Subject: Driverless pallet stacker

Hello,

We are steel fabricators who build handling equipment. Our warehouse customers can't staff their late shifts, so they want a driverless pallet stacker that works beside people on foot. It takes Euro pallets from the floor and sets them on racks, for which the forks must rise to 1600 mm. We expect to build 300 a year.

It must carry 1400 kg with the load's centre 600 mm in from the pallet's near end, lift it all the way within 20 seconds, and travel at 1.5 m/s. One charge has to last an 8-hour shift of 15 pallets an hour, each carried about 60 m with an empty run back. Over ten years that makes 300,000 lifts.

The pallets measure 800 x 1200 mm and are entered from the 800 mm side. There is 100 mm under the deck, and two gaps 227 mm wide lie between the lengthwise bottom boards, with a 145 mm board in the middle. Doorways are 2500 mm high. The truck may be 1050 mm wide and 1900 mm long, and must turn within a radius of 1400 mm. A goods lift limits it to 950 kg with its battery. Floors are dry, smooth concrete with dips of up to 3 mm. The docking chargers on site give 24 V and 100 A, and meet the truck's left side, seen from its front, 510 mm above the floor.

ISO 3691-4 applies. The battery and the drive must come out from the front with hand tools and a lift table, without touching the lifting gear.

The factory cost should stay under EUR 30,000 a truck. All special tooling together may cost EUR 30,000, and we have no drawing press.

Please send us a design we can build from.

Regards

---

## Where 1400 kg goes

The pallet rests against the fork heels, so its load centre lies 600 mm beyond them. A counterbalanced truck would need no legs under the load. But 1900 mm less the forks leaves about 750 mm of body, whose centre can lie at most 650 mm behind a front axle 100 mm from the heels. Balance alone then takes 1400 x 0.7 / 0.65 = 1500 kg, against the 950 kg allowed.

So legs must reach under the load. Outside the pallet, two legs 130 mm wide with 25 mm of play make the truck 1110 mm wide, over the limit. Inside the pallet's two gaps they cost no width. The forks are therefore hollow and sit over the legs: 180 mm wide each, 570 mm across.

## 100 mm under the deck

From the floor up there is 28 mm of clearance, a 50 mm leg, 6 mm of air and a 6 mm fork top. That makes 90 mm and leaves 10 mm for entry.

Each leg ends in a rocking bogie with two 84 x 70 mm polyurethane rollers, 1050 mm behind the steering axis. The rocker shares the load between them. Their tops are level with the fork's underside, so the fork has a window there.

With 1400 kg a bogie carries about 7.3 kN. At the leg's root, 750 mm away, that is 5.5 kN m, or 131 MPa in a 100 x 50 mm section. A 40 mm leg would reach 205 MPa before the corner adds its share. Both legs and the floor plate are flame cut from one piece of S355, so no weld lies at the root. The R30 corners there are ground smooth.

## Forks that carry bending in 60 mm

Each fork takes 6.9 kN at 600 mm, which is 4.1 kN m at the heel. A bent 6 mm channel can't carry that alone, so two 15 mm ribs run inside it. At the heel they come up through the sheet to the full 60 mm. The two ribs alone would see 4.14 kN m / 18,000 mm³ = 230 MPa, and the sheet between them helps. They turn up into the carriage plate with a ground R25 radius, since this is where 300,000 lifts will be decided.

## A mast under the doorway

The carriage's upper roller starts 640 mm up and climbs 1540 mm to the stop. A single fixed mast would stand about 2300 mm high. The navigation lidar has to look over it and adds 155 mm, which leaves 45 mm under the door. A two-stage mast is 2095 mm high and the whole truck 2250 mm. It costs a second pair of channels and four more rollers. When raised, its inner stage stands in the lidar's rearward view.

Two leaf chains double the rams' stroke: 755 mm lifts the forks from 90 to 1600 mm. One central ram would load the inner mast's head in the middle of a 648 mm span, and would stand where the rear scanner and the pallet camera look out. Two rams stand near the uprights, each directly under its chain sheave.

Load, carriage and inner mast ask for 2 x (13.7 + 1.0) + 1.1 = 30.5 kN, the last two by estimated weights. Two 40 mm bores give 2513 mm², so the pressure is about 121 bar under a 150 bar relief valve. At 7.5 l/min the rams rise 50 mm/s and the forks 100 mm/s. Taken as a bare 30 mm rod between its bracket and the head, 1440 mm apart, a ram buckles at about 40 kN and carries 15.3. Each chain carries 7.4 kN and breaks at 67.

The load's offset from the chains is 656 mm. Over 450 mm between carriage rollers it puts 10 kN on each of them.

## Turning within 1400 mm

The load rollers can't steer, so the truck must turn about a point on their line. A differential pair at the front can't do that without dragging them sideways. One steered drive wheel can, and at 90 degrees the scanner guards sweep 1250 mm. A lock of only 60 degrees would need about 1570.

The 1.5 kW motor stands upright on the steering axis over a bought 24:1 gearbox. At 3000 rpm the 230 mm wheel runs 1.5 m/s. It gives 4.8 x 24 x 0.95 = 109 N m, or 950 N at the tyre. Rolling 2100 kg at an assumed 2 % takes 410 N. The 10 N m brake gives 2.1 kN and stops the laden truck in about 1.2 m.

Turning the wheel on the spot takes roughly 0.8 x 6.1 kN x 70/4 mm = 85 N m. A 400 W servo through 200:1 gives 215. A sealed slewing ring carries the wheel's load, and steel blocks stop the steering at 95 degrees.

Two sprung casters steady the body. In a 3 mm dip each pushes 1000 + 3 x 120 = 1360 N, and the empty truck's drive wheel keeps about 2.8 kN for grip.

## Energy for a shift

A full lift takes 3.1 kW for 15 s, or 13 Wh. Driving 60 m out and back takes about 12 Wh. Fifteen pallets an hour plus 100 W of electronics average 475 W, or 3.8 kWh a shift. A 24 V, 180 Ah lithium iron phosphate battery holds 4.3.

Standing in front of the drive, its 240 mm would make the truck 1966 mm long. It therefore lies on a shelf above the drive and slides out forward. The charging block sits on the left side at 510 mm.

## People nearby

Two safety scanners at the front corners see ahead and to the sides, and a third looks along under the raised forks. With three stop buttons and a pressure edge they report to a safety controller, which also reads speed, steering angle and fork height. A stop shuts pump and valve at once, slows the truck, then cuts the drives' torque and applies the brake.

## What the shop can make for EUR 30,000 of tools

Plate and sheet are cut from drawings without tools: mostly S355 in legs, mast and forks, mostly S235 in the body and round the drive. Mast uprights are sawn from rolled channel. Sheaves and the loaded pins are turned from 42CrMo4. The front cover is 1.5 mm steel, rolled to a shallow bow that needs no drawing press.

The two coloured panels and the console have round edges in two directions. Injection moulds a metre long would eat the tool budget, so these three are vacuum formed from ABS. That asks for 3 degrees of draft on the console and generous radii. Drives, gearbox, hydraulic pack, casters, rollers and sensors are bought.

## Leads that move

The motor's five leads rise in a free arch of 410 mm over the drive and take the steering's half turn. Carriage leads run over a pulley beside the left sheave, kept taut by a sprung slide. One hose with an R100 bend leaves the rubber-mounted pack; steel pipes lead on to the rams, each with a burst valve.

## Building it and taking it apart

The frame is welded and painted first. Bogies, scanners and casters follow. Carriage, inner mast and rams go together on the bench and are lowered into the outer mast. Then come chains, switchgear and upper frame, the drive unit through the front, the battery shelf, sensor column, console, electronics, battery and covers. For service, covers, battery and shelf come off and the drive leaves the way it came.

## Check against the brief

- **1400 kg to 1600 mm:** force and stroke met by calculation; structure to be tested.
- **Lift within 20 s:** met, 15 s.
- **1.5 m/s:** met by calculation with a new drive tyre. Worn by the 4 mm that the casters' shims allow for, it gives 1.5 x 222 / 230 = 1.45, so the motor must be cleared for 3110 rpm.
- **8-hour shift:** to be tested; about a tenth is in hand with a new battery. At 80 % of its capacity, the usual end of life, it holds 3.5 kWh and misses. Before release it must grow, or the buyer be asked to replace it sooner.
- **300,000 lifts:** to be tested. Estimates are 400,000 at the fork heels and a million at the legs.
- **Pallet entry:** met, 570 mm across where the gaps span 599, 210 between the forks over the 145 board, and 90 high under 100.
- **Size:** met, 946 wide of 1050, 1726 long of 1900, 2250 high of 2500.
- **Turning radius:** met, 1250 mm of 1400.
- **950 kg:** estimated at 700, and a first sum of the pieces runs nearer 790; to be weighed.
- **3 mm dips:** to be tested.
- **Docking charger:** met in position, 510 mm up on the left, and in rating, 24 V and 100 A. The buyer must still tell us whether the chargers' end voltage suits lithium iron phosphate.
- **ISO 3691-4:** not yet met with off-centre loads, otherwise to be tested. Stacking stability is estimated at 8 % slope where 6 % is asked, but only 4.5 % with the load 100 mm off centre. Before release, the truck must be made to sense a load that lies too far off centre for its weight and keep it low; such pallets then have to be restacked. Both rams share one pressure, which can't show the offset. It has still to be worked out where to measure the two sides apart, perhaps at the chain anchors, and how much of the difference the mast's rollers hide. By these estimates a full load is down to 6 % at 100 x (8 - 6) / (8 - 4.5) = 57 mm, but tilt tests with off-centre loads must set the limits, less the sensor's error.
- **Service from the front:** met for the battery. Not yet met, and to be tested, for the drive, which must rise about 215 mm inside the frame before it comes forward, so the lift table needs a lifting arm. Before release we must supply one that bolts on with hand tools, and check that the table can't tip with the drive hanging from it. How the arm grips the drive, which weighs about 84 kg, and how far it must reach in have still to be worked out. The pump's two power leads also cross the drive's way and must be rerouted, so that the lifting gear stays untouched.
- **Cost and tooling:** not costed, so neither limit is shown to be kept. Parts, tools and hours must be priced before release, and the hours held against 300 trucks a year. Tool-free cutting, three vacuum-formed pieces and bought drives serve both.

Two more weak spots come with this layout. The laden truck won't climb a 20 mm step on its small rollers, so we have yet to ask what sills the doorways and the goods lift have. Empty with the forks up, it tips at an estimated 0.26 g, and the brake alone, which has to stop the motor's rotor as well, reaches 0.24 at 790 kg, or more if the truck comes out lighter, so the safety controller is set to hold speed to 0.3 m/s with the forks above 300 mm. The model doesn't yet have the sensing that keeps off-centre loads low, the lifting arm for the drive, or the new route for the pump's power leads.

design.py (build123d, millimetres) builds the pieces and their assembly, and ends with product, the parts list, where each made piece names the folder of its shop programs. Part 1 of 5:

FILE: design.py
"""Driverless pallet stacker, 1400 kg to 1600 mm: one steered drive wheel, two casters, two load-roller bogies, a two-stage mast.

The origin is on the floor under the steering axis; the body faces -y and the forks point to +y.
Frame plates keep the robot's own x, y and z in their sketches; all other pieces lie about their own axis or seat.
"""
from functools import cache
from math import acos, asin, atan2, cos, degrees, hypot, pi, radians, sin, tan

from build123d import *


# ---------------------------------------------------------------- body skin
FRONT, HALF = -165, 392  # dark skin: its front and half its width
BACK = 197  # front face of the bulkhead
FLAT, BOW_R, BOW, CORNER_R = 90, 1000, 13, 70  # in plan: a flat middle, a bow of 13 degrees, a round corner
SKIN_T, ABS_T, ABS_SHRINK = 1.5, 4, 0.006
INNER = HALF - SKIN_T
BAND_Z, COVER_Z, SIDE_Z, CONSOLE_Z = (147, 259), (261, 1176), (261, 1245), (1178, 1360)
BAND_SCREWS = [(80, 170), (170, 170)]  # y, z
COVER_BACK, COVER_SCREWS = -25, [(-42, z) for z in (330, 650, 1100)]
SIDE_Y, SIDE_STANDOFF, SIDE_SCREWS = (-67, 205), 12, [(y, z) for y in (-5, 170) for z in (300, 760, 1150)]
CREASE_Z, SLOPE, DRAFT, CONSOLE_R = 1200, 45, 3, 25
RECESS_HALF, RECESS_Z, RECESS_R = 101, 1305, 10  # the console's recess round the column
PANEL_PULL, PANEL_PROUD, PANEL_EDGE_R, PANEL_KNEE_R, PANEL_TRIM = 17, 10, 20, 70, 184
PANEL_WAIST = [(87, 445), (100, 740), (137, 1062)]  # x, z along the inner edge
PANEL_TOP, PANEL_BOTTOM, PANEL_END = (250, 1163), (240, 319), (400, 251, 1262)
BOSS_D, BOSS_BOW, BOSS_Z = 18, 5, ((520, 760, 1020), (330, 760, 1150))  # bonded bosses behind the panels
BAR_W, BAR_Z, DOT_D, DOT_Z = 38, (518, 903), 48, 986  # blue light bar and round light
LENS_W, LENS_Z, LENS_T, LENS_PROUD, LED_ROOM = 76, (500, 1025), 7.5, 3, (30, 4)  # flange behind the cover
LENS_STUDS = [(x, z) for x in (-31, 31) for z in (520, 680, 840, 1000)]
STRIP_Z, STRIP_H, STRIP_T, STRIP_X, STRIP_BACK = 222, 18, 5, 275, 130  # corner light strips
TAPE_X, TAPE_BACK = 328, 114  # LED tape behind each
STOP_Z, SIDE_STOP = 1140, (40, 1205)  # stop buttons: front; sides at y, z
STOP_COLLAR = (60, 50, 9, 2)  # outside, inside, height and floor of the cup that the front button's bezel clamps; the mushroom passes inside it
PANEL_HOLE = 22.5  # IEC 60947-5-1 mounting hole for 22 mm buttons and lamps
CONTACT_D, CONTACT_WAY = 37, 40  # a stop button's contact block, and its hole in the console
SCREEN_AT, SCREEN_BEZEL, SCREEN_BODY, SCREEN_SCREWS = (-215, 121), (192, 135), (150, 90), (168, 110)  # 7 inch panel; x and up the slope
BUTTON_X, BUTTON_ROWS = (130, 207, 280), (80, 146)
CHARGE_AT, CHARGE_SIZE, CHARGE_SCREWS = (85, 510), (130, 80), (110, 60)  # charging block on the left side: y, z
SHROUD = (60, 52, 28)  # covers the charging studs inside the body
ISOLATOR_AT, ISOLATOR_BODY, ISOLATOR_KNOB, ISOLATOR_SCREWS = (28, 630), (70, 60, 60), 56, 88  # battery isolator, turned from the left side
SERVICE_AT, SERVICE_BODY = (70, 310), (70, 60, 45)  # service socket for a portable charger, flush in the left side and mounted like the isolator
KEY_HOLE = 11  # through a side cover, to the front cover's screws and the lowering screw
FAN_AT, FAN_SCREWS = (50, 1065), 105  # 120 mm fan

# ---------------------------------------------------------------- chassis
CLEAR, LEG_W, LEG_H, LEG_X, LEG_Y = 28, 100, 50, 195, (300, 925)
LEG_TOP = CLEAR + LEG_H
LEG_R, PAD_T, PAD_SHORT = 30, 25, 50  # corners at a leg's root; the pad that doubles the sole, and how far it ends short of the leg
PAD_TOP = LEG_TOP + PAD_T
RAM_STEM, RAM_EYE = 30, (44, 6, 215)  # a ram's stem stands on the sole; width, thickness and front edge of the eye that locates it
BULK_T, BULK_TOP, DECK_Z, DECK_T, WELL_D = 8, 1170, 195, 10, 296
DECK_TOP = DECK_Z + DECK_T
SKIRT_Z, SKIRT_T, SKIRT_FLAT, SKIRT_ANGLE = 50, 5, 120, 37  # the skirt falls back to free the scanners' view
WEB_X, WEB_T, WEB_FRONT, WEB_SCREWS, WEB_DOWEL = 195, 20, -120, (-90, 40, 120), -25
WHEELBASE, PIVOT_Z, PIN_D, TANDEM, LOAD_D, LOAD_W, CORE_D = 1050, 50, 20, 110, 84, 70, 64
CHEEK_T, CHEEK_Y, BRIDGE = 15, (850, 1175), (34, 8)
BOGIE_T, BOGIE_END, BOGIE_TOP, BOGIE_R, BOGIE_GAP, WASHER_T = 10, 105, 12, 5, 1.8, 1.5
PIVOT_SHIM = 1  # a bogie is 3.4 narrower than the gap between its welded cheeks; shims of 0.5 to 2 each side are picked to leave 0.5 to 1.5 of play
PIVOT_BUSH_D, PIVOT_FLANGE = 23, (30, 1.5)  # flanged plain bush ISO 3547
CASTER_AT, CASTER_D, CASTER_W, TRAIL, CASTER_HOLES = (262, 88), 124, 60, 35, (105, 80)  # holes of a standard castor plate
CASTER_PRELOAD, CASTER_RATE, CASTER_TRAVEL = 1000, 120, 7  # N, N/mm, mm: a caster is rigid up to its preload, and again on its steel stop
CASTER_PLATE, SHIM_T, SHIMS = (135, 110), 1, 4  # shimmed until the casters just bear on a level floor; one shim comes out for each 1 of the drive tyre's wear
CASTER_TOP = DECK_Z - SHIMS * SHIM_T
STRAP_AT = (-133, 70)  # earthing strap: x, z
SCANNER_AT, HOOD_R, HOOD_Z, HOOD_T = (388, -48), 85, (98, 143), 3
SHOE_Z, SHOE_T, SHOE_R, SHOE_TAB = (47, 92), 6, 14, 96
SHOE_SCREWS, SCANNER_SCREWS, SCANNER_LEAD = (56, 74), (70, 44), 36  # pitch and height
BUSH_D, HOSE_BUSH_D = 20, 32  # holes for the push-in bushes; an M12 plug and a hose end pass them
HOSE_AT, EDGE_BUSH, EDGE_LEAD = (0, 172), (-105, -135), (-85, 60)  # through the deck; x, z of the safety edge's lead
REAR_Y, REAR_Z, REAR_HOOD, REAR_HOOD_T = 258, 160, (-166, 56, 288), 6  # the scanner that looks along the forks; its hood's left, right and rear edge
REAR_BUSH = (-80, 181)  # x, z of its lead in the bulkhead

# ---------------------------------------------------------------- drive unit
WHEEL_D, WHEEL_W, WHEEL_PCD = 230, 70, 80
AXLE_Z = WHEEL_D / 2
HELICAL, BEVEL, LAYSHAFT_X, REDUCER = 3, 8, 68, 40
MODULE, RING_TEETH, PINION_TEETH, BACKLASH = 3, 90, 18, 0.15
GEAR_Z, GEAR_W, GEAR_HUB = 300, 25, 3
NECK_D, NECK_TOP, MOTOR_PCD, INNER_PCD, OUTER_PCD = 154, 386, 138, 182, 242
RING_Z, PLATE_Z, PLATE_T, PLATE_Y = GEAR_Z + GEAR_W + GEAR_HUB, 363, 20, (-148.5, 160)
PLATE_TOP = PLATE_Z + PLATE_T
DOWEL_D, DOWEL_L, DOWEL_SEAT = 8, 30, 18  # ISO 2338; they locate the slewing ring under the drive plate, and the plate on its webs
DOWEL_SLOT = 11  # each pair has a round hole on the left and a slot of this length on the right, which takes up the scatter of its pitch
PINION_XY = MODULE * (RING_TEETH + PINION_TEETH) / 2 * cos(pi / 4)
PINION_Z, PINION_W, SHAFT_D, KEY_W, SEAT_D, SEAT_SCREWS = 298, 29, 20, 6, 50, 68  # DIN 6885 key 6 x 6
DOG_W, DOG_T, DOG_R, DOG_SCREWS, STEER_STOP = 24, 15, 150, (21, -112.5), 95
DOG_Z, FLAG_W, FLAG_T = GEAR_Z - DOG_T, 20, 3
STEER_SWITCH = (DOG_R + 2, 15, 255)  # 28 under the stop; the flag's edge reaches it at 92 degrees: past the range, short of the stop
TERMINAL_BOX = ((-32, 32), (-112, -50), (74, 134))  # on the traction motor
LOOP_Y, LOOP_Z, LOOP_RISE, CORE_PITCH = (-95, 115), NECK_TOP + TERMINAL_BOX[2][1], 40, 11  # the motor's five leads arch over it, from the box to a clamp
LOOP_CLAMP_Z, LOOP_PITCH, LOOP_BRACKET, LOOP_SCREWS = LOOP_Z - 8, 68, (90, 5), [(x, 150) for x in (-25, 25)]
RELEASE_ANGLE, RELEASE_R = -150, 95  # the brake's release lever, turned clear of the leads
COVER_BUFFERS = [(x, PLATE_Y[0], PLATE_T / 2) for x in (-60, 60)]  # in the drive plate's edge; they back the front cover

# ---------------------------------------------------------------- mast
MAST_HALF, MAST_TOP, TIE_H, TIE_T, CRANE_D = 369, 2095, 80, 12, 36
CH_D, CH_W, CH_T, CH_GAP, STAGGER = 102, 42, 12, 3, 20  # both stages share one channel
MAST_Y = BACK + BULK_T
OUTER_Y, RAM_Y, RAM_X = MAST_Y + CH_D / 2, MAST_Y + STAGGER + CH_D / 2, 228
INNER_HALF = MAST_HALF - CH_W - CH_GAP
RIB_X = INNER_HALF - CH_W - CH_GAP
STROKE, OVERRUN, BUFFER_H, HEAD_T = 770, 15, 15, 12  # the limit switch stops the pump 15 before the rams end their stroke
FOOT_Z, HEAD_Z = PAD_TOP + BUFFER_H, MAST_TOP - HEAD_T
FOOT_TIE = (190, 60, 15)  # z, height, thickness
ROLLER_D, MAST_ROLLERS, CARRIAGE_ROLLERS, STUB_HOLE = 77.5, (190, 1200), (190, 640), 25
STOP_BLOCK, STOP_PITCH, STOP_GAP = (70, 30, 40), 40, 20  # the carriage's catch, which it doesn't reach in work
STOP_BLOCK_Z = CARRIAGE_ROLLERS[1] + ROLLER_D / 2 + STROKE + STOP_GAP + BUFFER_H
RETAINER_Z = 141  # a screw under each lower roller keeps the carriage in the inner mast
ACCESS_D = 20  # plugged hole in each outer web, through which that screw comes out with the mast down
BUFFER_X, BUFFER_Y = (RIB_X - 10, INNER_HALF - 10), LEG_Y[0] - PAD_SHORT - 13
GUARD_Z, GUARD_T, GUARD_SCREWS = (1362, 1890), 4, [(x, 1385 + 160 * k) for x in (-345, 345) for k in range(4)]
BEAM_T, BEAM_Z, BEAM_SCREWS = 10, 1172, [(x, z) for x in (-342, 342) for z in (1200, 1260, 1320)]
TUBE_D, TUBE_BORE, TUBE_Z, ROD_D, ROD_Z = 50, 40, (155, 1785), 30, (235, 1875)  # tube H8, chromed rod f7; the piston comes down to the foot and drives the air out
PORT_Z, PORT_D, PORT_PITCH = 130, 16.66, 1.337  # G3/8 port
TEE, TEE_SCREWS, PIPE_X = (60, 37, 42), [(x, PORT_Z - 13) for x in (-20, 20)], 98  # tee on the bulkhead's front, and where its pipes pass
HOSE_R, FERRULE, PIPE_R = 100, 45, 36  # least bend and swaged end of a DN6 hose to EN 853; bend of the steel pipes
COLLAR_D, COLLAR_H, COLLAR_SEAT, GLAND_THREAD, GLAND_CAP, WIPER_D = 62, 55, 20, 52, 15, 38
COLLAR_PILOT, TUBE_MOUTH, BREATHER_Z, ROD_BUSH = 12, 43, 8, (34, 25)  # the collar's socket on the tube, the seal's lead-in
GLAND_Z, GLAND_L = TUBE_Z[1] + COLLAR_H, COLLAR_H - COLLAR_SEAT - 2
PISTON_H, SEAL_GROOVE, GUIDE_GROOVE = 56, (32, -22, -14), (37, -47, -32)  # diameter and both flanks; the guide band runs in the oil
SLEEVE_D, SLEEVE_T, SLEEVE_L = 36, 2.5, GLAND_Z - GLAND_L - ROD_Z[0] - STROKE  # stands on the piston and ends the stroke at the gland
RAM_LUG_Z, THRUST_H, FORK_GAP, SHEAVE_CHEEK_T = 1190, 25, 45, 12
SHEAVE_Z, SHEAVE_D, SHEAVE_W, SHEAVE_PIN, PIN_OUT = 1960, 90, 40, 25, 9
KEEPER_D, KEEPER_R, KEEPER_ANGLE, KEEPER_L = 8, 68, 25, (120, 70)  # pins 4 over the chain; the left pair runs on over the cable pulley
PITCH, CHAIN_H, CHAIN_W, CHAIN_LINKS, CHAIN_PIN = 15.875, 15, 23, 36, 6  # leaf chain LH1044 (BL544)
LEAF_PAIR, ANCHOR_SLOT = 4.9, 5.2  # laced 4 x 4: its end link is two pairs of plates, and the anchor has a slot for each
CHAIN_R = (SHEAVE_D + CHAIN_H) / 2
LUG_T, LUG_Z, ANCHOR_EYE, ANCHOR_TOP = 25, (1280, 430), 70, 78  # anchor lugs on beam and carriage
ANCHOR_THREAD = (-50, 43)  # 35 of take-up at each end of a chain: 3 per cent of its length
TROUGH_X, TROUGH, TROUGH_Z, TROUGH_SCREWS = -162, (56, 15, 2), (1290, 2060), (1348, 2040)
PULLEY_R, PULLEY_W, PULLEY_RIM = 54, 44, 8
LIFT_SWITCHES = [(-300, FOOT_TIE[0] + FOOT_TIE[1] + z) for z in (-20, STROKE - OVERRUN)]  # the foot tie covers them: forks low, forks at 1600
CLAMP_DEPTH, CLAMP_LINE, CLAMP_PITCH = 22, 13, 44  # cable clamps: the cables lie 13 off the foot
SLIDE, SLIDE_Z, SLIDE_TRAVEL = (56, 21, 30), 1220, (-10, 40)  # sprung slide that keeps the carriage's leads taut
SLIDE_Y, SLIDE_ROD, SLIDE_LUG = MAST_Y + 11, (10, 120), (30, 22, 15)  # its shoulder screw ISO 7379 and that screw's lug
SLIDE_LUG_TOP = SLIDE_Z + SLIDE_TRAVEL[0]
WIRE_AT, WIRE_BOX, WIRE_SCREWS, WIRE_ARM = (-108, 259), (80, 58, 80), 100, 80  # draw-wire encoder on the rear hood
BEAM_BUSH = (-100, 1270)  # x, z of the carriage's leads in the anchor beam

# ---------------------------------------------------------------- carriage and forks
HEEL, FORK_L, FORK_W, FORK_TOP, FORK_H, FORK_T, FORK_R = 385, 1150, 180, 90, 60, 6, 14  # 570 across: enters a Euro pallet
NOSE_L, NOSE_TIP, NOSE_H, NOSE_T = 130, 46, 40, 5
CARRIAGE_T, CARRIAGE_TOP, RIB_T, RIB_END = 10, 680, 15, 800
TAIL_H, TAIL_END = 22, 1260  # each rib runs on as a bar along the fork's lower edge
CARRIAGE_Y = HEEL - CARRIAGE_T
RIB_Y, RIB_R, RIB_ARM = LEG_Y[0] + 6, 40, FORK_TOP - FORK_T - FORK_R - 1  # a rib's edge behind the sole, the radius over it, and its top under the fork's bend
HEEL_R, HEEL_TOP, HEEL_END = 25, 150, 600  # the ribs come through fork and plate and form the heel; its radius and the weld toes there are ground smooth
ROOT_GAP = 0.5  # between a rib and the cut edges that are welded to it at the heel
TONGUE_HALF = FORK_W / 2 - FORK_T - RIB_T - ROOT_GAP
HEEL_PLATE, CARRIAGE_BAR, CARRIAGE_TIE = (50, 10), (40, 20), (50, 40)  # depth and height
CONDUIT_D, CONDUIT_L = 14, 400  # steel tube for the fork-tip sensors' leads; an M8 plug passes it
CONDUIT_Z = FORK_TOP - FORK_H + TAIL_H + CONDUIT_D / 2
INNER_RIB_X = LEG_X - FORK_W / 2 + FORK_T
CRADLE_Y, CRADLE_HALF, CRADLE_T, CRADLE_Z = 316, 71, 4, (100, 340)
FLAP_AT, FLAP_HALF, FLAP_T, FLAP_FACE, FLAP_SWING, FLAP_PIN = (362, 245), 66.5, 3, 45, 18, 8  # 25 proud of the heel, where a pallet has swung it 15 degrees, or 13 when lifted
FLAP_Z = (-145, -90, 40)  # from the pivot: both edges of the face, top of the arms
FLAP_SWITCH, SWITCH_GAP = (358, 125), 2  # y, z; the flap's arm passes its face from 7 degrees on, with the pallet 13 short of the heel
FLAP_SPRING_Z, PALLET_CAMERA_Z, BOX_Z = 135, 295, 235

# ---------------------------------------------------------------- upper frame and what it holds
WALL_T, WALL_FRONT, WALL_FLANGE, WALL_SCREWS = 3, -62, 35, [(369, z) for z in (240, 440, 780, 1130)]
SHELF_Z, SHELF_T, SHELF_BACK, ROOF_T = 720, 4, 190, 8
ROOF_TOP = COVER_Z[1]
ROOF_Z = ROOF_TOP - ROOF_T
POST_D, POSTS = 16, [(x, y) for x in (-300, 300) for y in (15, 160)]
BATTERY, BATTERY_SCREWS = (640, 240, 250), [(x, -19) for x in (-150, 150)]  # x, z on the shelf's front lip
RUNNER, HANDLE, PLUG_X, POLE_PITCH = (16, 60, 7), (110, 150, 120, 45), -256, 28  # the battery's rear runners; x, z, span and reach of its handles; its plug
BEARER, SLIP_T, GUIDE_T, GUIDE_GAP = (70, 6), 4, 3, 8  # under the shelf; acetal strip and steel guide on it
GUIDE_Y, GUIDE_SCREWS = (WALL_FRONT + 2 * SHELF_T, SHELF_BACK - 2 * SHELF_T), [(365, 20), (365, 160), (331, -38)]  # the last one's spacer stops the runner 150 out
BATTERY_Z = SHELF_Z + SLIP_T
PUMP_SCREWS = 96
PACK_X, PACK_Y, PACK_Z, PACK_MOUNTS = 295, 116, 455, [(x, z) for x in (-61, 61) for z in (85, 190)]  # the tank stands 15 off the drive web
MOUNT_D, MOUNT_H, PACK_FOOT = 20, 15, (PACK_X, 16)  # rubber mounts; a fifth on the deck steadies the tank's bottom
LOWERING_SCREW = (-40, 25)  # y, z on the pack's right side
LANE_X, LANE_Y, LANE_PITCH = 341, -69, 8  # the leads between both bays run down the front corners, clear of the battery's way
# on the bulkhead: middle (x, z), size (x, z, depth), screws about the middle
SWITCHGEAR = {
    "traction": ((-270, 580), (150, 170, 65), [(x, z) for x in (-60, 60) for z in (-94, 94)]),
    "steering": ((-120, 595), (100, 130, 45), [(0, -74), (0, 74)]),
    "contactor": ((-310, 415), (70, 60, 70), [(0, -39), (0, 39)]),
    "charge": ((-310, 310), (70, 50, 60), [(0, -34), (0, 34)]),
    "fuse": ((-242, 375), (36, 110, 40), [(0, -64), (0, 64)]),
    "feeder": ((-242, 255), (36, 60, 40), [(0, -39), (0, 39)]),
    "branch": ((-180, 435), (44, 44, 40), [(0, -31), (0, 31)]),
}
MOTOR_PLUG = (42, 22)  # on the steering drive's right side, behind the traction motor's leads: z, and how far off the bulkhead
TRAY_X, TRAY_Z, TRAY_T, TRAY_GAP = (-275, 345), (982, 1156), 2, 8
TRAY_SCREWS = [(x, z) for x in (-265, 335) for z in (992, 1146)]
TRAY_Y, TRAY_MID = BACK - TRAY_GAP - TRAY_T, sum(TRAY_Z) / 2
COMPUTER_X, COMPUTER, COMPUTER_SCREWS = -150, (190, 130, 60), (206, 100)
RAIL_X, RAIL_SCREWS = (-35, 205), (-20, 190)  # EN 60715 top-hat rail 35 x 7.5
MODULES = {"radio": (-15, (28, 100, 80)), "switch": (22, (40, 110, 85)), "safety": (100, (110, 130, 110)), "converter": (180, (44, 110, 100))}
IO_X, IO_BOARD, IO_HOLES, BOARD_T, IO_STANDOFF = 272, (100, 130), (90, 120), 1.6, 10
LED_BOARD_Z, LED_PLUG_Z, PLUG_H = (500, 1055), 1042, 10
SOCKETS = {  # columns, pitch across and up, and what each socket takes, row by row from the top left
    "traction": (3, (50, 34), "minus_charge minus minus_pump minus_control off minus_on plus bus bus_on - - encoder u v w"),
    "steering": (2, (56, 42), "minus - bus off plus encoder"),
    "contactor": (3, (24, 28), "in out steering - coil pump"),
    "charge": (3, (22, 22), "in coil out - - out_on"),
    "fuse": (2, (18, 80), "in - out out_on"),
    "feeder": (2, (18, 30), "pump_in charge_out pump_out charge_in"),
    "branch": (2, (22, 22), "steering control from_contactor from_isolator"),
    "computer": (3, (60, 70), "- power network drives battery board"),
    "radio": (1, (0, 36), "left right network"),
    "switch": (2, (18, 26), "lidar camera panel radio pallet power safety computer"),
    "safety": (6, (17, 20), "stop1 stop0 key1 key2 key3 stop2 carriage - key4 key5 - power lift1 network - - from_pump from_valve "
                            "scanner0 edge scanner2 height limit1 scanner1 limit0 lift0 charge coil pump valve dock angle speed traction steering pressure"),
    "converter": (2, (20, 26), "computer board switch safety plus minus - key"),
    "board": (2, (72, 18), "amber0 amber1 spot buzzer bus fan bar pump tape0 valve power tape1"),
}

# ---------------------------------------------------------------- sensor column
COLUMN_W, COLUMN_Y, COLUMN_T = 165, (-55, 85), 3
COLUMN_SEAM, HEAD_SEAM, COLUMN_LIP = 65, 35, 26  # each is two channels, butt welded and ground flush
HEAD_W, HEAD_FRONT, HEAD_BOX_Z, FLOOR_T, LID_T = 180, -95, (1875, 2079), 4, 6
HEAD_Y, LID_TOP = (HEAD_FRONT + COLUMN_Y[1]) / 2, HEAD_BOX_Z[1] + LID_T
COLUMN_COVER_W, COLUMN_COVER_Z, COLUMN_NOTCH_Z, COLUMN_COVER_T = 195, (1362, 1868), 1612, 2
COLUMN_SLOT = COLUMN_W / 2 + 2.5  # half the console's slot, which is open to the rear
COLUMN_SCREWS = [(x, z) for x in (-66, 66) for z in (1390, 1615, 1840)]
HEAD_SCREWS = [(x, z) for x in (-73.5, 73.5) for z in (1900, 2054)]
COLUMN_WAY, COLUMN_WAY_D = (0, 12), 84
FOOT_SCREWS = [(x, y) for x in (-60, 60) for y in (-35, 60)]
BUZZER_Z, CAMERA_Z, SPOT_Z, AMBER_Z, ANTENNA_AT = 1583, 1686, 1814, 1942, (45, 1436)
TILT, TILT_REACH, TILT_W, TILT_T, TILT_SCREWS, TILT_LEAD = 30, 52, 62, 3, (26, 16), 31
PEDESTAL_D, PEDESTAL_Z, PEDESTAL_PCD, LIDAR_TOP, CAP_T = 166, (2100, 2160), 148, 2250, 10
LEVEL_ANGLES, POST_ANGLES, LIDAR_SCREWS, LIDAR_LEAD = (0, 120, 240), (90, 210, 330), 70, 40

UP, DOWN, FORE, AFT, LEFT, RIGHT = (0, 0, 1), (0, 0, -1), (0, -1, 0), (0, 1, 0), (-1, 0, 0), (1, 0, 0)
SIDES, CUT = (-1, 1), Mode.SUBTRACT
COARSE = {3: 0.5, 4: 0.7, 5: 0.8, 6: 1, 8: 1.25, 10: 1.5, 12: 1.75, 16: 2}
FREE = {3: 3.4, 4: 4.5, 5: 5.5, 6: 6.6, 8: 9, 10: 11, 12: 13.5, 16: 17.5}  # ISO 273 clearance holes
CLINCH = {4: 5.4, 5: 6.4, 6: 8.7}  # holes for self-clinching nuts
EDGE_BREAK = 0.3  # x 45 degrees, on the cut edges that a hand meets, which are drawn square; small pieces are tumbled instead


# ================================================================ sketches and features
def at(point, way=UP, x=None):
    """A place whose z points along way."""
    return Plane(point, x_dir=x, z_dir=way).location


def level(z):
    return Plane.XY.offset(z)


def across(y):
    """A sketch plane in x and z; its normal points to the front."""
    return Plane.XZ.offset(-y)


def along(x):
    """A sketch plane in y and z; its normal points to the right."""
    return Plane.YZ.offset(x)


def polar(r, angle):
    return r * cos(radians(angle)), r * sin(radians(angle))


def ring_of(pcd, count, start):
    return [polar(pcd / 2, start + 360 * k / count) for k in range(count)]


def grid(w, h, centre=(0, 0)):
    return [(centre[0] + a * w / 2, centre[1] + b * h / 2) for a in SIDES for b in SIDES]


def rect(a0, a1, b0, b1, r=0):
    return [(a0, b0, r), (a1, b0, r), (a1, b1, r), (a0, b1, r)]


def both_ways(half):
    """The points of a right half, continued by their mirror image."""
    return [(-p[0], *p[1:]) for p in reversed(half)] + list(half)


def profile(plane, points):
    """A closed outline through (a, b) or (a, b, corner radius)."""
    corners, stops = [Vector(p[0], p[1]) for p in points], []
    for k, corner in enumerate(corners):
        r = points[k][2] if len(points[k]) > 2 else 0
        back, ahead = (corners[k - 1] - corner).normalized(), (corners[(k + 1) % len(corners)] - corner).normalized()
        half = radians(back.get_angle(ahead)) / 2
        stops.append([corner + back * (r / tan(half)), corner + (back + ahead).normalized() * (r / sin(half) - r), corner + ahead * (r / tan(half))] if r else [corner])
    with BuildSketch(plane) as sketch:
        with BuildLine():
            for before, stop in zip(stops[-1:] + stops, stops):
                if (stop[0] - before[-1]).length > 1e-6:
                    Line(before[-1], stop[0])
                if len(stop) == 3:
                    ThreePointArc(*stop)
        make_face()
    return sketch.sketch


def shifted(path, d):
    """An open path moved d to its left, its bends staying concentric."""
    ways = [Vector(b[0] - a[0], b[1] - a[1]).normalized() for a, b in zip(path, path[1:])]
    moved = []
    for p, come, go in zip(path, ways[:1] + ways, ways + ways[-1:]):
        step = Vector(-come.Y - go.Y, come.X + go.X) * (d / (1 + come.dot(go)))
        r = p[2] if len(p) > 2 else 0
        moved.append((p[0] + step.X, p[1] + step.Y, r and r - (d if come.cross(go).Z > 0 else -d)))
    return moved


def folded(plane, path, t):
    """The section of a bent sheet: path is one face, the metal lies t to its left."""
    return profile(plane, list(path) + shifted(path, t)[::-1])


def block(x, y, z, mode=Mode.ADD):
    with Locations((sum(x) / 2, sum(y) / 2, sum(z) / 2)):
        Box(abs(x[1] - x[0]), abs(y[1] - y[0]), abs(z[1] - z[0]), mode=mode)


def rods(d, points, way, length, mode=Mode.ADD):
    with Locations(*[at(p, way) for p in points]):
        Cylinder(d / 2, length, align=(Align.CENTER, Align.CENTER, Align.MIN), mode=mode)


def disc(d, z0, z1, mode=Mode.ADD):
    rods(d, [(0, 0, z0)], UP, z1 - z0, mode)


def holes(plane, d, points, depth=None):
    with Locations(plane), Locations(*points):
        Hole(d / 2, depth)


def blind_threads(m, points, way, depth, pitch=None):
    """Tapped holes, drilled three pitches deeper than the thread."""
    pitch = pitch or COARSE[m]
    core, deep = (m - pitch) / 2, depth + 3 * pitch
    hole = [(0, 0), (m / 2, 0), (m / 2, depth), (core, depth), (core, deep), (0, deep + core / tan(radians(59)))]
    for p in points:
        revolve(profile(Plane(at(p, way)) * Plane.XZ.location, hole), Axis(p, way), mode=CUT)


def blind_holes(d, points, way, depth):
    for p in points:
        revolve(profile(Plane(at(p, way)) * Plane.XZ.location, [(0, 0), (d / 2, 0), (d / 2, depth), (0, depth + d / 2 / tan(radians(59)))]), Axis(p, way), mode=CUT)


def spin(points, mode=Mode.ADD):
    """Revolves a half section (radius, z) about z."""
    revolve(profile(Plane.XZ, points), Axis.Z, mode=mode)


def sleeve(bore, d, z0, z1, c=0.5):
    """Half section of a ring with its edges broken."""
    a, b = bore / 2, d / 2
    return [(a + c, z0), (b - c, z0), (b, z0 + c), (b, z1 - c), (b - c, z1), (a + c, z1), (a, z1 - c), (a, z0 + c)]


def pin(d, z0, z1, c=1):
    """Half section of a pin with a lead-in at each end."""
    return [(0, z0), (d / 2 - c, z0), (d / 2, z0 + c), (d / 2, z1 - c), (d / 2 - c, z1), (0, z1)]


def spur(plane, teeth):
    """Involute teeth, 20 degrees, the first one on +x."""
    pitch_r = MODULE * teeth / 2
    base, tip, root = pitch_r * cos(radians(20)), pitch_r + MODULE, pitch_r - 1.25 * MODULE
    involute = lambda r: degrees(tan(a := acos(min(base / r, 1))) - a)
    half = lambda r: degrees((pi * MODULE / 2 - BACKLASH) / (2 * pitch_r)) + involute(pitch_r) - involute(r)
    low = max(base, root)
    radii = [low + (tip - low) * k / 4 for k in range(5)]
    edges = []
    for a in (360 * k / teeth for k in range(teeth)):
        for s in SIDES:
            edges.append(Edge.make_spline([polar(r, a + s * half(r)) for r in radii]))
            if low > root:
                edges.append(Edge.make_line(polar(root, a + s * half(low)), polar(low, a + s * half(low))))
        edges.append(Edge.make_three_point_arc(polar(tip, a - half(tip)), polar(tip, a), polar(tip, a + half(tip))))
        edges.append(Edge.make_three_point_arc(polar(root, a + half(low)), polar(root, a + 180 / teeth), polar(root, a + 360 / teeth - half(low))))
    with BuildSketch(plane) as sketch:
        make_face(edges)
    return sketch.sketch


# ================================================================ places that several pieces share
BOW_X = FLAT + BOW_R * tan(radians(BOW / 2))
CORNER_Y = FRONT + (HALF - BOW_X) * tan(radians(BOW))
SLOPE_PLANE = Plane((0, FRONT, CREASE_Z), RIGHT, (0, -sin(radians(SLOPE)), cos(radians(SLOPE))))
SKIRT_CORNER_Y = FRONT + SKIN_T + (INNER - SKIRT_FLAT) * tan(radians(SKIRT_ANGLE))
HOOD_WALL = (SCANNER_AT[0] - SKIRT_FLAT) * sin(radians(SKIRT_ANGLE)) - (SCANNER_AT[1] - FRONT - SKIN_T) * cos(radians(SKIRT_ANGLE))
HOOD_GAP = degrees(acos(HOOD_WALL / HOOD_R))  # each end of the hood's ring meets the skirt at this angle
BOGIE_X, AXLE_DROP = LOAD_W / 2 + BOGIE_GAP, PIVOT_Z - LOAD_D / 2
SIDE_X = INNER - WALL_T + SIDE_STANDOFF
WALL_X = INNER - WALL_T


def plan(off=0, back=BACK):
    """The body's outline seen from above, off outside the dark skin, from its left rear round to its right rear."""
    return shifted(both_ways([(BOW_X, FRONT, BOW_R), (HALF, CORNER_Y, CORNER_R), (HALF, back)]), -off)


def bow_y(x):
    return FRONT + BOW_R - (BOW_R**2 - max(x - FLAT, 0) ** 2) ** 0.5


def skirt_line():
    return both_ways([(SKIRT_FLAT, FRONT + SKIN_T, 60), (INNER, SKIRT_CORNER_Y, 13), (INNER, BACK)])


def boss_places():
    """On the front cover's outer face, z outward: left side first."""
    spots = [(FLAT + BOW_R * sin(radians(a)) + run * cos(radians(a)), FRONT + BOW_R * (1 - cos(radians(a))) + run * sin(radians(a)), a) for a, run in ((BOSS_BOW, 0), (BOW, 12))]
    return [at((s * x, y, z), (s * sin(radians(a)), -cos(radians(a)), 0)) for s in SIDES for (x, y, a), zs in zip(spots, BOSS_Z) for z in zs]


def panel_plane(side):
    """A panel's own axes: z along the pull of its forming tool, y upright."""
    c, s = polar(1, PANEL_PULL)
    return Plane((0, 0, 0), (c, side * s, 0), (side * s, -c, 0))


def scanner_place(side):
    """On a scanner's axis, y toward the skirt."""
    return Location((side * SCANNER_AT[0], SCANNER_AT[1], 0), (0, 0, side * SKIRT_ANGLE))


def shoe_screw_places():
    """On the skirt's inner face, z inward."""
    return [scanner_place(s) * at((u * SHOE_SCREWS[0] / 2, HOOD_WALL + SKIRT_T, SHOE_SCREWS[1]), AFT) for s in SIDES for u in SIDES]


def over_scanner(side, x, y):
    return tuple((scanner_place(side) * Pos(x, y)).position)[:2]


def deck_bushes():
    return [EDGE_BUSH] + [over_scanner(s, 0, SCANNER_LEAD) for s in SIDES] + [(REAR_BUSH[0], HOSE_AT[1])]


def clamp_screws(x, z, pitch=CLAMP_PITCH):
    return [(x + s * pitch / 2, z) for s in SIDES]


def keepers():
    """y and z about a sheave's axis."""
    return [polar(KEEPER_R, 90 - s * KEEPER_ANGLE) for s in SIDES]


def ring_dowels():
    return ring_of(OUTER_PCD, 2, 0)


def web_dowels():
    return [(s * (WEB_X + WEB_T / 2), WEB_DOWEL) for s in SIDES]


def dowel_seats(side):
    """In the drive plate: round holes on the left, slots on the right."""
    return [(x, y) for x, y in ring_dowels() + web_dowels() if x * side > 0]


def lowering_way():
    """y and z of the key's way to the manual lowering screw."""
    return PACK_Y + LOWERING_SCREW[0], PACK_Z + LOWERING_SCREW[1]


def switchgear_screws():
    return [(x + a, z + b) for (x, z), _, screws in SWITCHGEAR.values() for a, b in screws]


def tray_nuts():
    return grid(*COMPUTER_SCREWS, (COMPUTER_X, TRAY_MID)) + [(x, TRAY_MID) for x in RAIL_SCREWS]


def bracket_screws():
    return [h for z in (CAMERA_Z, SPOT_Z) for h in grid(*TILT_SCREWS, (0, z))]


def sockets(unit):
    """About the middle of the unit's face."""
    columns, (across_by, up_by), names = SOCKETS[unit]
    rows = len(names.split()) // columns
    return {name: ((k % columns - (columns - 1) / 2) * across_by, ((rows - 1) / 2 - k // columns) * up_by) for k, name in enumerate(names.split()) if name != "-"}


def tilt_place(z):
    """On the pivot of a lamp or camera that looks ahead and down, z along its view."""
    return at((0, COLUMN_Y[0] - TILT_REACH, z), (0, -cos(radians(TILT)), -sin(radians(TILT))), RIGHT)


# ================================================================ chassis weldment
def make_sole():
    """One plate with both legs. Their roots carry 5.5 kN m each: no weld or hole lies there, and the cut edges are ground smooth."""
    ear_x, ear_y, x0, x1, end = RIB_X + CH_GAP, RAM_Y + CH_D / 2 + 3, LEG_X - LEG_W / 2, LEG_X + LEG_W / 2, MAST_HALF + 13
    leg = [(x0, LEG_Y[0], LEG_R), (x0, LEG_Y[1]), (x1, LEG_Y[1]), (x1, LEG_Y[0], LEG_R)]
    with BuildPart() as p:
        extrude(profile(level(CLEAR), both_ways([*leg, (ear_x, LEG_Y[0], 5), (ear_x, ear_y, 5), (end, ear_y, 10), (end, MAST_Y)])), LEG_H)
    return p.part


def make_sole_pad():
    """Turns the leg's moment across to the upright. It ends where the sole is wide and has little over half the leg's stress; the toe of its weld is ground."""
    x0, x1, end = LEG_X - LEG_W / 2 - 10, MAST_HALF - CH_W - 10, MAST_HALF + 5
    edge, ear_y = LEG_Y[0] - PAD_SHORT, RAM_Y + CH_D / 2 - 5
    with BuildPart() as p:
        extrude(profile(Plane.XY, [(x0, MAST_Y), (x0, edge, 20), (x1, edge, 35), (x1, ear_y, 5), (end, ear_y, 5), (end, MAST_Y)]), PAD_T / 2, both=True)
        holes(Plane.XY, 6, [(x, BUFFER_Y) for x in BUFFER_X])
    return p.part


def make_ram_eye():
    """Welded on top of the pad; it reaches over the sole without touching it."""
    w, t, front = RAM_EYE
    with BuildPart() as p:
        extrude(profile(Plane.XY, both_ways([(w / 2, front - RAM_Y, 3), (w / 2, w / 2, 18)])), t)
        holes(Plane.XY, RAM_STEM, [(0, 0)])
    return p.part


def make_leg_cheek():
    y0, y1, z0, z1 = CHEEK_Y[0] - WHEELBASE, CHEEK_Y[1] - WHEELBASE, CLEAR - PIVOT_Z, LEG_TOP - PIVOT_Z
    with BuildPart() as p:
        extrude(profile(Plane.YZ, [(y0, z0), (y1, z0, 15), (y1, z1), (y0, z1)]), CHEEK_T / 2, both=True)
        holes(Plane.YZ, PIN_D, [(0, 0)])
        holes(Plane.XY, 5, [(0, 0)])  # spring pin through the pivot
    return p.part


def make_leg_bridge():
    with BuildPart() as p:
        with BuildSketch():
            Rectangle(LEG_W, BRIDGE[0])
        extrude(amount=BRIDGE[1])
    return p.part


def make_bulkhead():
    face = across(0)
    with BuildPart() as p:
        extrude(profile(face, rect(-INNER, INNER, SKIRT_Z, BULK_TOP, 3)), -BULK_T)
        for s in SIDES:  # pipe ways
            extrude(profile(face, rect(s * PIPE_X - 20, s * PIPE_X + 20, PORT_Z - 16, PORT_Z + 16, 14)), -BULK_T, mode=CUT)
        holes(face, BUSH_D, [REAR_BUSH])
        holes(face, 12, LIFT_SWITCHES)
        holes(face, 6, switchgear_screws() + TRAY_SCREWS + TEE_SCREWS + [STRAP_AT] + [(PACK_X + x, PACK_Z + z) for x, z in PACK_MOUNTS] + [(s * x, z) for s in SIDES for x, z in WALL_SCREWS])
    return p.part


def make_deck():
    with BuildPart() as p:
        extrude(profile(Plane.XY, plan(-3)), DECK_T)
        holes(Plane.XY, WELL_D, [(0, 0)])
        holes(Plane.XY, BUSH_D, deck_bushes())
        holes(Plane.XY, HOSE_BUSH_D, [HOSE_AT])
        holes(Plane.XY, 6, [PACK_FOOT])
        holes(Plane.XY, 11, [over_scanner(s, -s * SCANNER_SCREWS[0] / 2, e * SCANNER_SCREWS[1] / 2) for s in SIDES for e in SIDES])  # a driver reaches the scanners' screws
        holes(Plane.XY, 10, [h for s in SIDES for h in grid(*CASTER_HOLES, (s * CASTER_AT[0], CASTER_AT[1]))])
    return p.part


def make_skirt():
    with BuildPart() as p:
        extrude(folded(level(SKIRT_Z), skirt_line(), SKIRT_T), DECK_Z - SKIRT_Z)
        with Locations(*shoe_screw_places()):
            Hole(FREE[6] / 2, 2 * SKIRT_T)
        holes(Plane.YZ, 5, BAND_SCREWS)
        holes(across(FRONT), 8, [EDGE_LEAD])
    return p.part


def make_drive_web():
    with BuildPart() as p:
        extrude(profile(Plane.YZ, rect(WEB_FRONT, BACK, DECK_TOP, PLATE_Z)), WEB_T / 2, both=True)
        for y0, y1 in ((-90, -30), (95, 165)):
            extrude(profile(Plane.YZ, rect(y0, y1, DECK_TOP + 30, PLATE_Z - 45, 20)), WEB_T, both=True, mode=CUT)
        holes(Plane.YZ, 20, [(CASTER_AT[1] + s * CASTER_HOLES[1] / 2, DECK_TOP) for s in SIDES])  # room for the caster screws' tips when the shims are out
        holes(Plane.YZ, 12, [STEER_SWITCH[1:]])  # steering limit switch
        blind_threads(10, [(0, y, PLATE_Z) for y in WEB_SCREWS], DOWN, 23)
        blind_holes(DOWEL_D, [(0, WEB_DOWEL, PLATE_Z)], DOWN, DOWEL_SEAT + 1)
    return p.part


def make_steering_stop():
    face_y = lambda x: x * tan(radians(STEER_STOP - 90)) + DOG_W / 2 / cos(radians(STEER_STOP - 90))
    with BuildPart() as p:
        extrude(profile(Plane.XY, [(129, face_y(129), 2), (WEB_X, face_y(WEB_X)), (WEB_X, 80), (129, 48, 5)]), DOG_T / 2, both=True)
    return p.part


def make_rear_hood():
    """The rear scanner hangs under it, and the draw-wire encoder stands on it."""
    x0, x1, y1 = REAR_HOOD
    with BuildPart() as p:
        extrude(profile(Plane.XY, [(x0, MAST_Y), (x1, MAST_Y), (x1, y1, 5), (x0, y1, 5)]), REAR_HOOD_T)
        holes(Plane.XY, FREE[5], grid(*SCANNER_SCREWS, (0, REAR_Y)))
        holes(Plane.XY, BUSH_D, [(0, REAR_Y - SCANNER_LEAD)])
        holes(Plane.XY, 5, clamp_screws(*WIRE_AT, WIRE_SCREWS))
    return p.part


def make_caster_shim():
    with BuildPart() as p:
        with BuildSketch():
            RectangleRounded(*CASTER_PLATE, 12)
            with GridLocations(*CASTER_HOLES, 2, 2):
                Circle(FREE[10] / 2, mode=CUT)
        extrude(amount=SHIM_T)
    return p.part


# ================================================================ load-roller bogies
def make_bogie_plate():
    low = -AXLE_DROP - 18
    with BuildPart() as p:
        half = [(15, 20, 10), (40, BOGIE_TOP, 10), (BOGIE_END, BOGIE_TOP, BOGIE_R), (BOGIE_END, 0, BOGIE_R), (TANDEM / 2 + 15, low, 15)]
        extrude(profile(Plane.YZ, both_ways(half)), BOGIE_T / 2, both=True)
        holes(Plane.YZ, PIVOT_BUSH_D, [(0, 0)])
        holes(Plane.YZ, PIN_D, [(s * TANDEM / 2, -AXLE_DROP) for s in SIDES])
        holes(Plane.XY, 5, [(0, s * TANDEM / 2) for s in SIDES])
    return p.part


def cross_pinned(d, half, pin_at):
    with BuildPart() as p:
        spin(pin(d, -half, half))
        holes(Plane.XZ, 5, [(0, s * pin_at) for s in SIDES])
    return p.part


def make_bogie_pivot():
    return cross_pinned(PIN_D - 0.06, LEG_W / 2 + CHEEK_T, (LEG_W + CHEEK_T) / 2)


def make_roller_axle():
    return cross_pinned(PIN_D - 0.03, BOGIE_X + BOGIE_T, BOGIE_X + BOGIE_T / 2)


def spacer(bore, d, length, c=0.3):
    with BuildPart() as p:
        spin(sleeve(bore, d, 0, length, c))
    return p.part


def make_roller_spacer():
    return spacer(PIN_D + 0.5, 27, LOAD_W - 28)


# ================================================================ steering
def make_drive_plate():
    w = WEB_X + WEB_T
    with BuildPart() as p:
        extrude(profile(Plane.XY, both_ways([(w - 25, PLATE_Y[0], 10), (w, PLATE_Y[0] + 25, 10), (w, PLATE_Y[1] - 25, 10), (w - 50, PLATE_Y[1], 10)])), PLATE_T)
        holes(Plane.XY, 206, [(0, 0)])
        holes(Plane.XY, FREE[12], ring_of(OUTER_PCD, 8, 22.5))
        holes(Plane.XY, DOWEL_D, dowel_seats(-1))  # holes and slots are finished in one set-up with the pinions' seats, so they fix the gears' centre distance
        with BuildSketch():
            with Locations(*dowel_seats(1)):
                SlotOverall(DOWEL_SLOT, DOWEL_D)
        extrude(amount=PLATE_T, mode=CUT)
        holes(Plane.XY, FREE[10], [(s * (WEB_X + WEB_T / 2), y) for s in SIDES for y in WEB_SCREWS])
        holes(Plane.XY, SEAT_D, [(s * PINION_XY, PINION_XY) for s in SIDES])
        holes(Plane.XY, 6, LOOP_SCREWS + [h for s in SIDES for h in grid(SEAT_SCREWS, SEAT_SCREWS, (s * PINION_XY, PINION_XY))])
        blind_threads(6, COVER_BUFFERS, AFT, 13)
    return p.part


def make_ring_gear():
    with BuildPart() as p:
        extrude(spur(Plane.XY, RING_TEETH), GEAR_W)
        disc(208, GEAR_W, GEAR_W + GEAR_HUB)  # seat of the slewing ring
        disc(NECK_D, 0, GEAR_W + GEAR_HUB, CUT)
        chamfer(p.edges().filter_by(lambda e: e.geom_type == GeomType.CIRCLE and abs(e.radius - NECK_D / 2) < 0.01), 1)
        holes(Plane.XY, FREE[10], ring_of(INNER_PCD, 8, 22.5))
        holes(Plane.XY, 8, [(s * DOG_SCREWS[0], DOG_SCREWS[1]) for s in SIDES])
    return p.part


def make_pinion():
    with BuildPart() as p:
        extrude(spur(Plane.XY, PINION_TEETH), PINION_W)
        disc(SHAFT_D, 0, PINION_W, CUT)
        chamfer(p.edges().filter_by(lambda e: e.geom_type == GeomType.CIRCLE and abs(e.radius - SHAFT_D / 2) < 0.01), 0.5)
        block((0, SHAFT_D / 2 + 2.8), (-KEY_W / 2, KEY_W / 2), (0, PINION_W), CUT)
    return p.part


def dog_outline(plane, width, tip_r=0):
    return profile(plane, both_ways([(width / 2, -DOG_R, tip_r), (width / 2, -122, 3), (32, -122, 5), (32, -103, 2)]))


def make_steering_dog():
    with BuildPart() as p:
        extrude(dog_outline(Plane.XY, DOG_W, 2), DOG_T)
        holes(Plane.XY, FREE[8], [(s * DOG_SCREWS[0], DOG_SCREWS[1]) for s in SIDES])
    return p.part


def make_steering_flag():
    """Hangs under the dog, so that the limit switches see it and no other steel."""
    drop = DOG_Z - STEER_SWITCH[2] + 12
    with BuildPart() as p:
        extrude(folded(Plane.YZ, [(0, 0), (-DOG_R, 0, 2 * FLAG_T), (-DOG_R, -drop)], FLAG_T), 2 * DOG_W, both=True)
        extrude(dog_outline(Plane.XY, FLAG_W), -drop, mode=Mode.INTERSECT)
        holes(Plane.XY, FREE[8], [(s * DOG_SCREWS[0], DOG_SCREWS[1]) for s in SIDES])
    return p.part


def make_loop_bracket():
    """Stands on the drive plate and holds the fixed end of the motor's leads."""
    (w, t), face = LOOP_BRACKET, LOOP_Y[1] + CLAMP_LINE
    with BuildPart() as p:
        extrude(folded(Plane.YZ, [(PLATE_Y[1], PLATE_TOP), (face, PLATE_TOP, 2 * t), (face, LOOP_CLAMP_Z + 10)], -t), w / 2, both=True)
        holes(level(PLATE_TOP), FREE[6], LOOP_SCREWS)
        holes(across(face), 5, clamp_screws(0, LOOP_CLAMP_Z, LOOP_PITCH))
    return p.part


# ================================================================ mast
def channel(side, z0, z1):
    """Open toward the middle, its origin on the floor under the middle of its back."""
    d, w = CH_D / 2, -side * CH_W
    extrude(profile(level(z0), [(0, -d), (w, -d), (w, CH_T - d), (-side * CH_T, CH_T - d), (-side * CH_T, d - CH_T), (w, d - CH_T), (w, d), (0, d)]), z1 - z0)

def outer_upright(side):
    with BuildPart() as p:
        channel(side, PAD_TOP, MAST_TOP)
        for m, spots in ((6, GUARD_SCREWS), (10, BEAM_SCREWS)):
            rods(m, [(x - side * MAST_HALF, -CH_D / 2, z) for x, z in spots if x * side > 0], AFT, CH_T, CUT)
        holes(Plane.YZ, ACCESS_D, [(STAGGER, RETAINER_Z)])
    return p.part


def inner_upright(side):
    back = Plane((0, 0, 0), (0, side, 0), (side, 0, 0))
    with BuildPart() as p:
        channel(side, FOOT_Z, HEAD_Z)
        with Locations(back), Locations(*[(s * STOP_PITCH / 2, STOP_BLOCK_Z + STOP_BLOCK[2] / 2) for s in SIDES]):
            CounterSinkHole(FREE[10] / 2, 11.2, CH_T, 90)
        holes(Plane.YZ, STUB_HOLE, [(-STAGGER, z) for z in MAST_ROLLERS])
        holes(Plane.YZ, 10, [(0, RETAINER_Z)])
    return p.part


def make_outer_upright_left():
    return outer_upright(-1)


def make_outer_upright_right():
    return outer_upright(1)


def make_inner_upright_left():
    return inner_upright(-1)


def make_inner_upright_right():
    return inner_upright(1)


def make_top_tie():
    w, z0 = MAST_HALF + 3, MAST_TOP - TIE_H
    with BuildPart() as p:
        extrude(profile(Plane.XZ, both_ways([(w, z0, 3), (w, MAST_TOP, 15)])), TIE_T)
        holes(Plane.XZ, CRANE_D, [(s * RAM_X, z0 + 32) for s in SIDES])
        blind_threads(5, [(TROUGH_X, 0, TROUGH_SCREWS[1])], FORE, 7.5)
    return p.part


def make_head_bar():
    with BuildPart() as p:
        with BuildSketch():
            RectangleRounded(2 * INNER_HALF, CH_D, 3)
            with GridLocations(2 * RAM_X, 1, 2, 1):
                Circle(11, mode=CUT)  # key reaches the rod bolts
        extrude(amount=HEAD_T)
    return p.part


def make_foot_tie():
    with BuildPart() as p:
        with BuildSketch(Plane.XZ):
            Rectangle(2 * INNER_HALF, FOOT_TIE[1], align=(Align.CENTER, Align.MIN))
        extrude(amount=FOOT_TIE[2])
    return p.part


def make_sheave_cheek():
    z0, z1 = ROD_Z[1] - 8 - SHEAVE_Z, HEAD_Z - SHEAVE_Z
    with BuildPart() as p:
        extrude(profile(Plane.YZ, both_ways([(30, z0, 2), (30, z0 + THRUST_H + 18, 20), (44, -10, 20), (44, z1)])), SHEAVE_CHEEK_T / 2, both=True)
        holes(Plane.YZ, SHEAVE_PIN, [(0, 0)])
        holes(Plane.YZ, KEEPER_D, keepers())
        holes(Plane.XZ, 5, [(0, 0)])  # spring pin
    return p.part


def make_thrust_block():  # narrower than the cheeks, for a fillet weld all round
    with BuildPart() as p:
        with BuildSketch():
            Rectangle(FORK_GAP, 45)
        extrude(amount=THRUST_H)
        with Locations((0, 0, THRUST_H)):
            CounterBoreHole(FREE[12] / 2, 10, 12.5)
    return p.part


def make_stop_block():
    length, depth, height = STOP_BLOCK
    with BuildPart() as p:
        with BuildSketch(Plane.XZ):
            Rectangle(depth, height, align=(Align.CENTER, Align.MIN))
        extrude(amount=length / 2, both=True)
        holes(Plane.YZ, 10, [(s * STOP_PITCH / 2, height / 2) for s in SIDES])
        blind_threads(6, [(0, 0, 0)], UP, 13)
    return p.part


def make_anchor_beam():  # also the console's back wall
    lean = (CONSOLE_Z[1] - BEAM_Z) * tan(radians(DRAFT))
    with BuildPart() as p:
        extrude(profile(Plane.XZ, both_ways([(HALF, BEAM_Z, 3), (HALF - lean, CONSOLE_Z[1], CONSOLE_R)])), BEAM_T)
        holes(Plane.XZ, FREE[10], BEAM_SCREWS + [(s * RAM_X, RAM_LUG_Z + 10) for s in SIDES])
        holes(Plane.XZ, BUSH_D, [BEAM_BUSH])
        holes(Plane.XZ, 5, [(TROUGH_X, TROUGH_SCREWS[0])])
    return p.part


def make_beam_lug():
    foot = RAM_Y - CHAIN_R - MAST_Y
    with BuildPart() as p:
        extrude(profile(Plane.XY, both_ways([(32, -foot), (24, 22, 12)])), LUG_T)
        holes(Plane.XY, FREE[16], [(0, 0)])
    return p.part


def make_chain_anchor():  # M16 stud with three fingers, which hold the pin in fourfold shear
    z0, z1 = ANCHOR_THREAD
    with BuildPart() as p:
        spin([(0, z0), (6.5, z0), (8, z0 + 1.5), (8, z1), (6.6, z1), (6.6, z1 + 4), (8, z1 + 4), (8, z1 + 7), (14, z1 + 7), (15, z1 + 8), (15, ANCHOR_TOP - 1), (14, ANCHOR_TOP), (0, ANCHOR_TOP)])
        for s in SIDES:
            block((s * LEAF_PAIR - ANCHOR_SLOT / 2, s * LEAF_PAIR + ANCHOR_SLOT / 2), (-15, 15), (ANCHOR_EYE - 9, ANCHOR_TOP), CUT)
        holes(Plane.YZ, CHAIN_PIN + 0.1, [(0, ANCHOR_EYE)])
    return p.part


def make_sheave():
    w, r, g, seat = SHEAVE_W / 2, SHEAVE_D / 2, CHAIN_W / 2 + 1, 61.99 / 2  # K7 seats for bearings 6305
    end = [(r, g), (r + 7.5, g), (r + 8, g + 0.5), (r + 8, w - 1), (r + 7, w), (seat + 0.5, w), (seat, w - 0.5), (seat, w - 17), (27.5, w - 17)]
    with BuildPart() as p:
        spin(end + [(a, -z) for a, z in reversed(end)])
    return p.part


def make_sheave_pin():
    grip = FORK_GAP + 2 * SHEAVE_CHEEK_T
    with BuildPart() as p:
        spin(pin(SHEAVE_PIN - 0.03, -PIN_OUT, grip + 2))
        holes(Plane.YZ, 5, [(0, grip - SHEAVE_CHEEK_T / 2)])
        blind_threads(10, [(0, 0, -PIN_OUT)], UP, 19)  # takes the cable pulley's shoulder screw, or a puller
    return p.part


def make_sheave_spacer():
    return spacer(SHEAVE_PIN + 0.5, 34, SHEAVE_W - 34)


def make_cable_pulley():
    w, rim = PULLEY_W / 2, PULLEY_R + PULLEY_RIM
    end = [(PULLEY_R, w - 4), (rim - 0.5, w - 4), (rim, w - 3.5), (rim, w - 0.5), (rim - 0.5, w), (6.6, w), (6.1, w - 0.5)]
    with BuildPart() as p:
        spin(end + [(a, -z) for a, z in reversed(end)])
    return p.part


def make_cable_trough():
    w, h, t = TROUGH
    with BuildPart() as p:
        extrude(folded(level(TROUGH_Z[0]), both_ways([(w / 2, 0, 2 * t), (w / 2, h)]), t), TROUGH_Z[1] - TROUGH_Z[0])
        holes(Plane.XZ, FREE[5], [(0, z) for z in TROUGH_SCREWS])
    return p.part


def make_tensioner_lug():
    w, depth, t = SLIDE_LUG
    with BuildPart() as p:
        with BuildSketch():
            Rectangle(w, depth)
        extrude(amount=-t)
        holes(Plane.XY, 8, [(0, 0)])
    return p.part


def make_tensioner_slide():
    """Carries the leads' clamp; its flat back runs on the anchor beam and keeps it from turning."""
    w, depth, h = SLIDE
    with BuildPart() as p:
        with BuildSketch():
            Rectangle(w, depth)
        extrude(amount=h)
        holes(Plane.XY, SLIDE_ROD[0] + 0.3, [(0, 0)])
        holes(Plane.XZ, 5, clamp_screws(0, h / 2))
    return p.part


TENSIONER_SPRING = dict(wire=1.4, outer=14.5, active_coils=18, free_length=110, fitted_length=SLIDE_LUG_TOP + SLIDE_ROD[1] - SLIDE_Z - SLIDE[2])  # 29 N, and 68 with the slide up


def coil(spring):
    with BuildPart() as p:
        with BuildSketch():
            Circle(spring["outer"] / 2)
            Circle(spring["outer"] / 2 - spring["wire"], mode=CUT)
        extrude(amount=spring["fitted_length"])
    return p.part


def make_tensioner_spring():
    return coil(TENSIONER_SPRING)
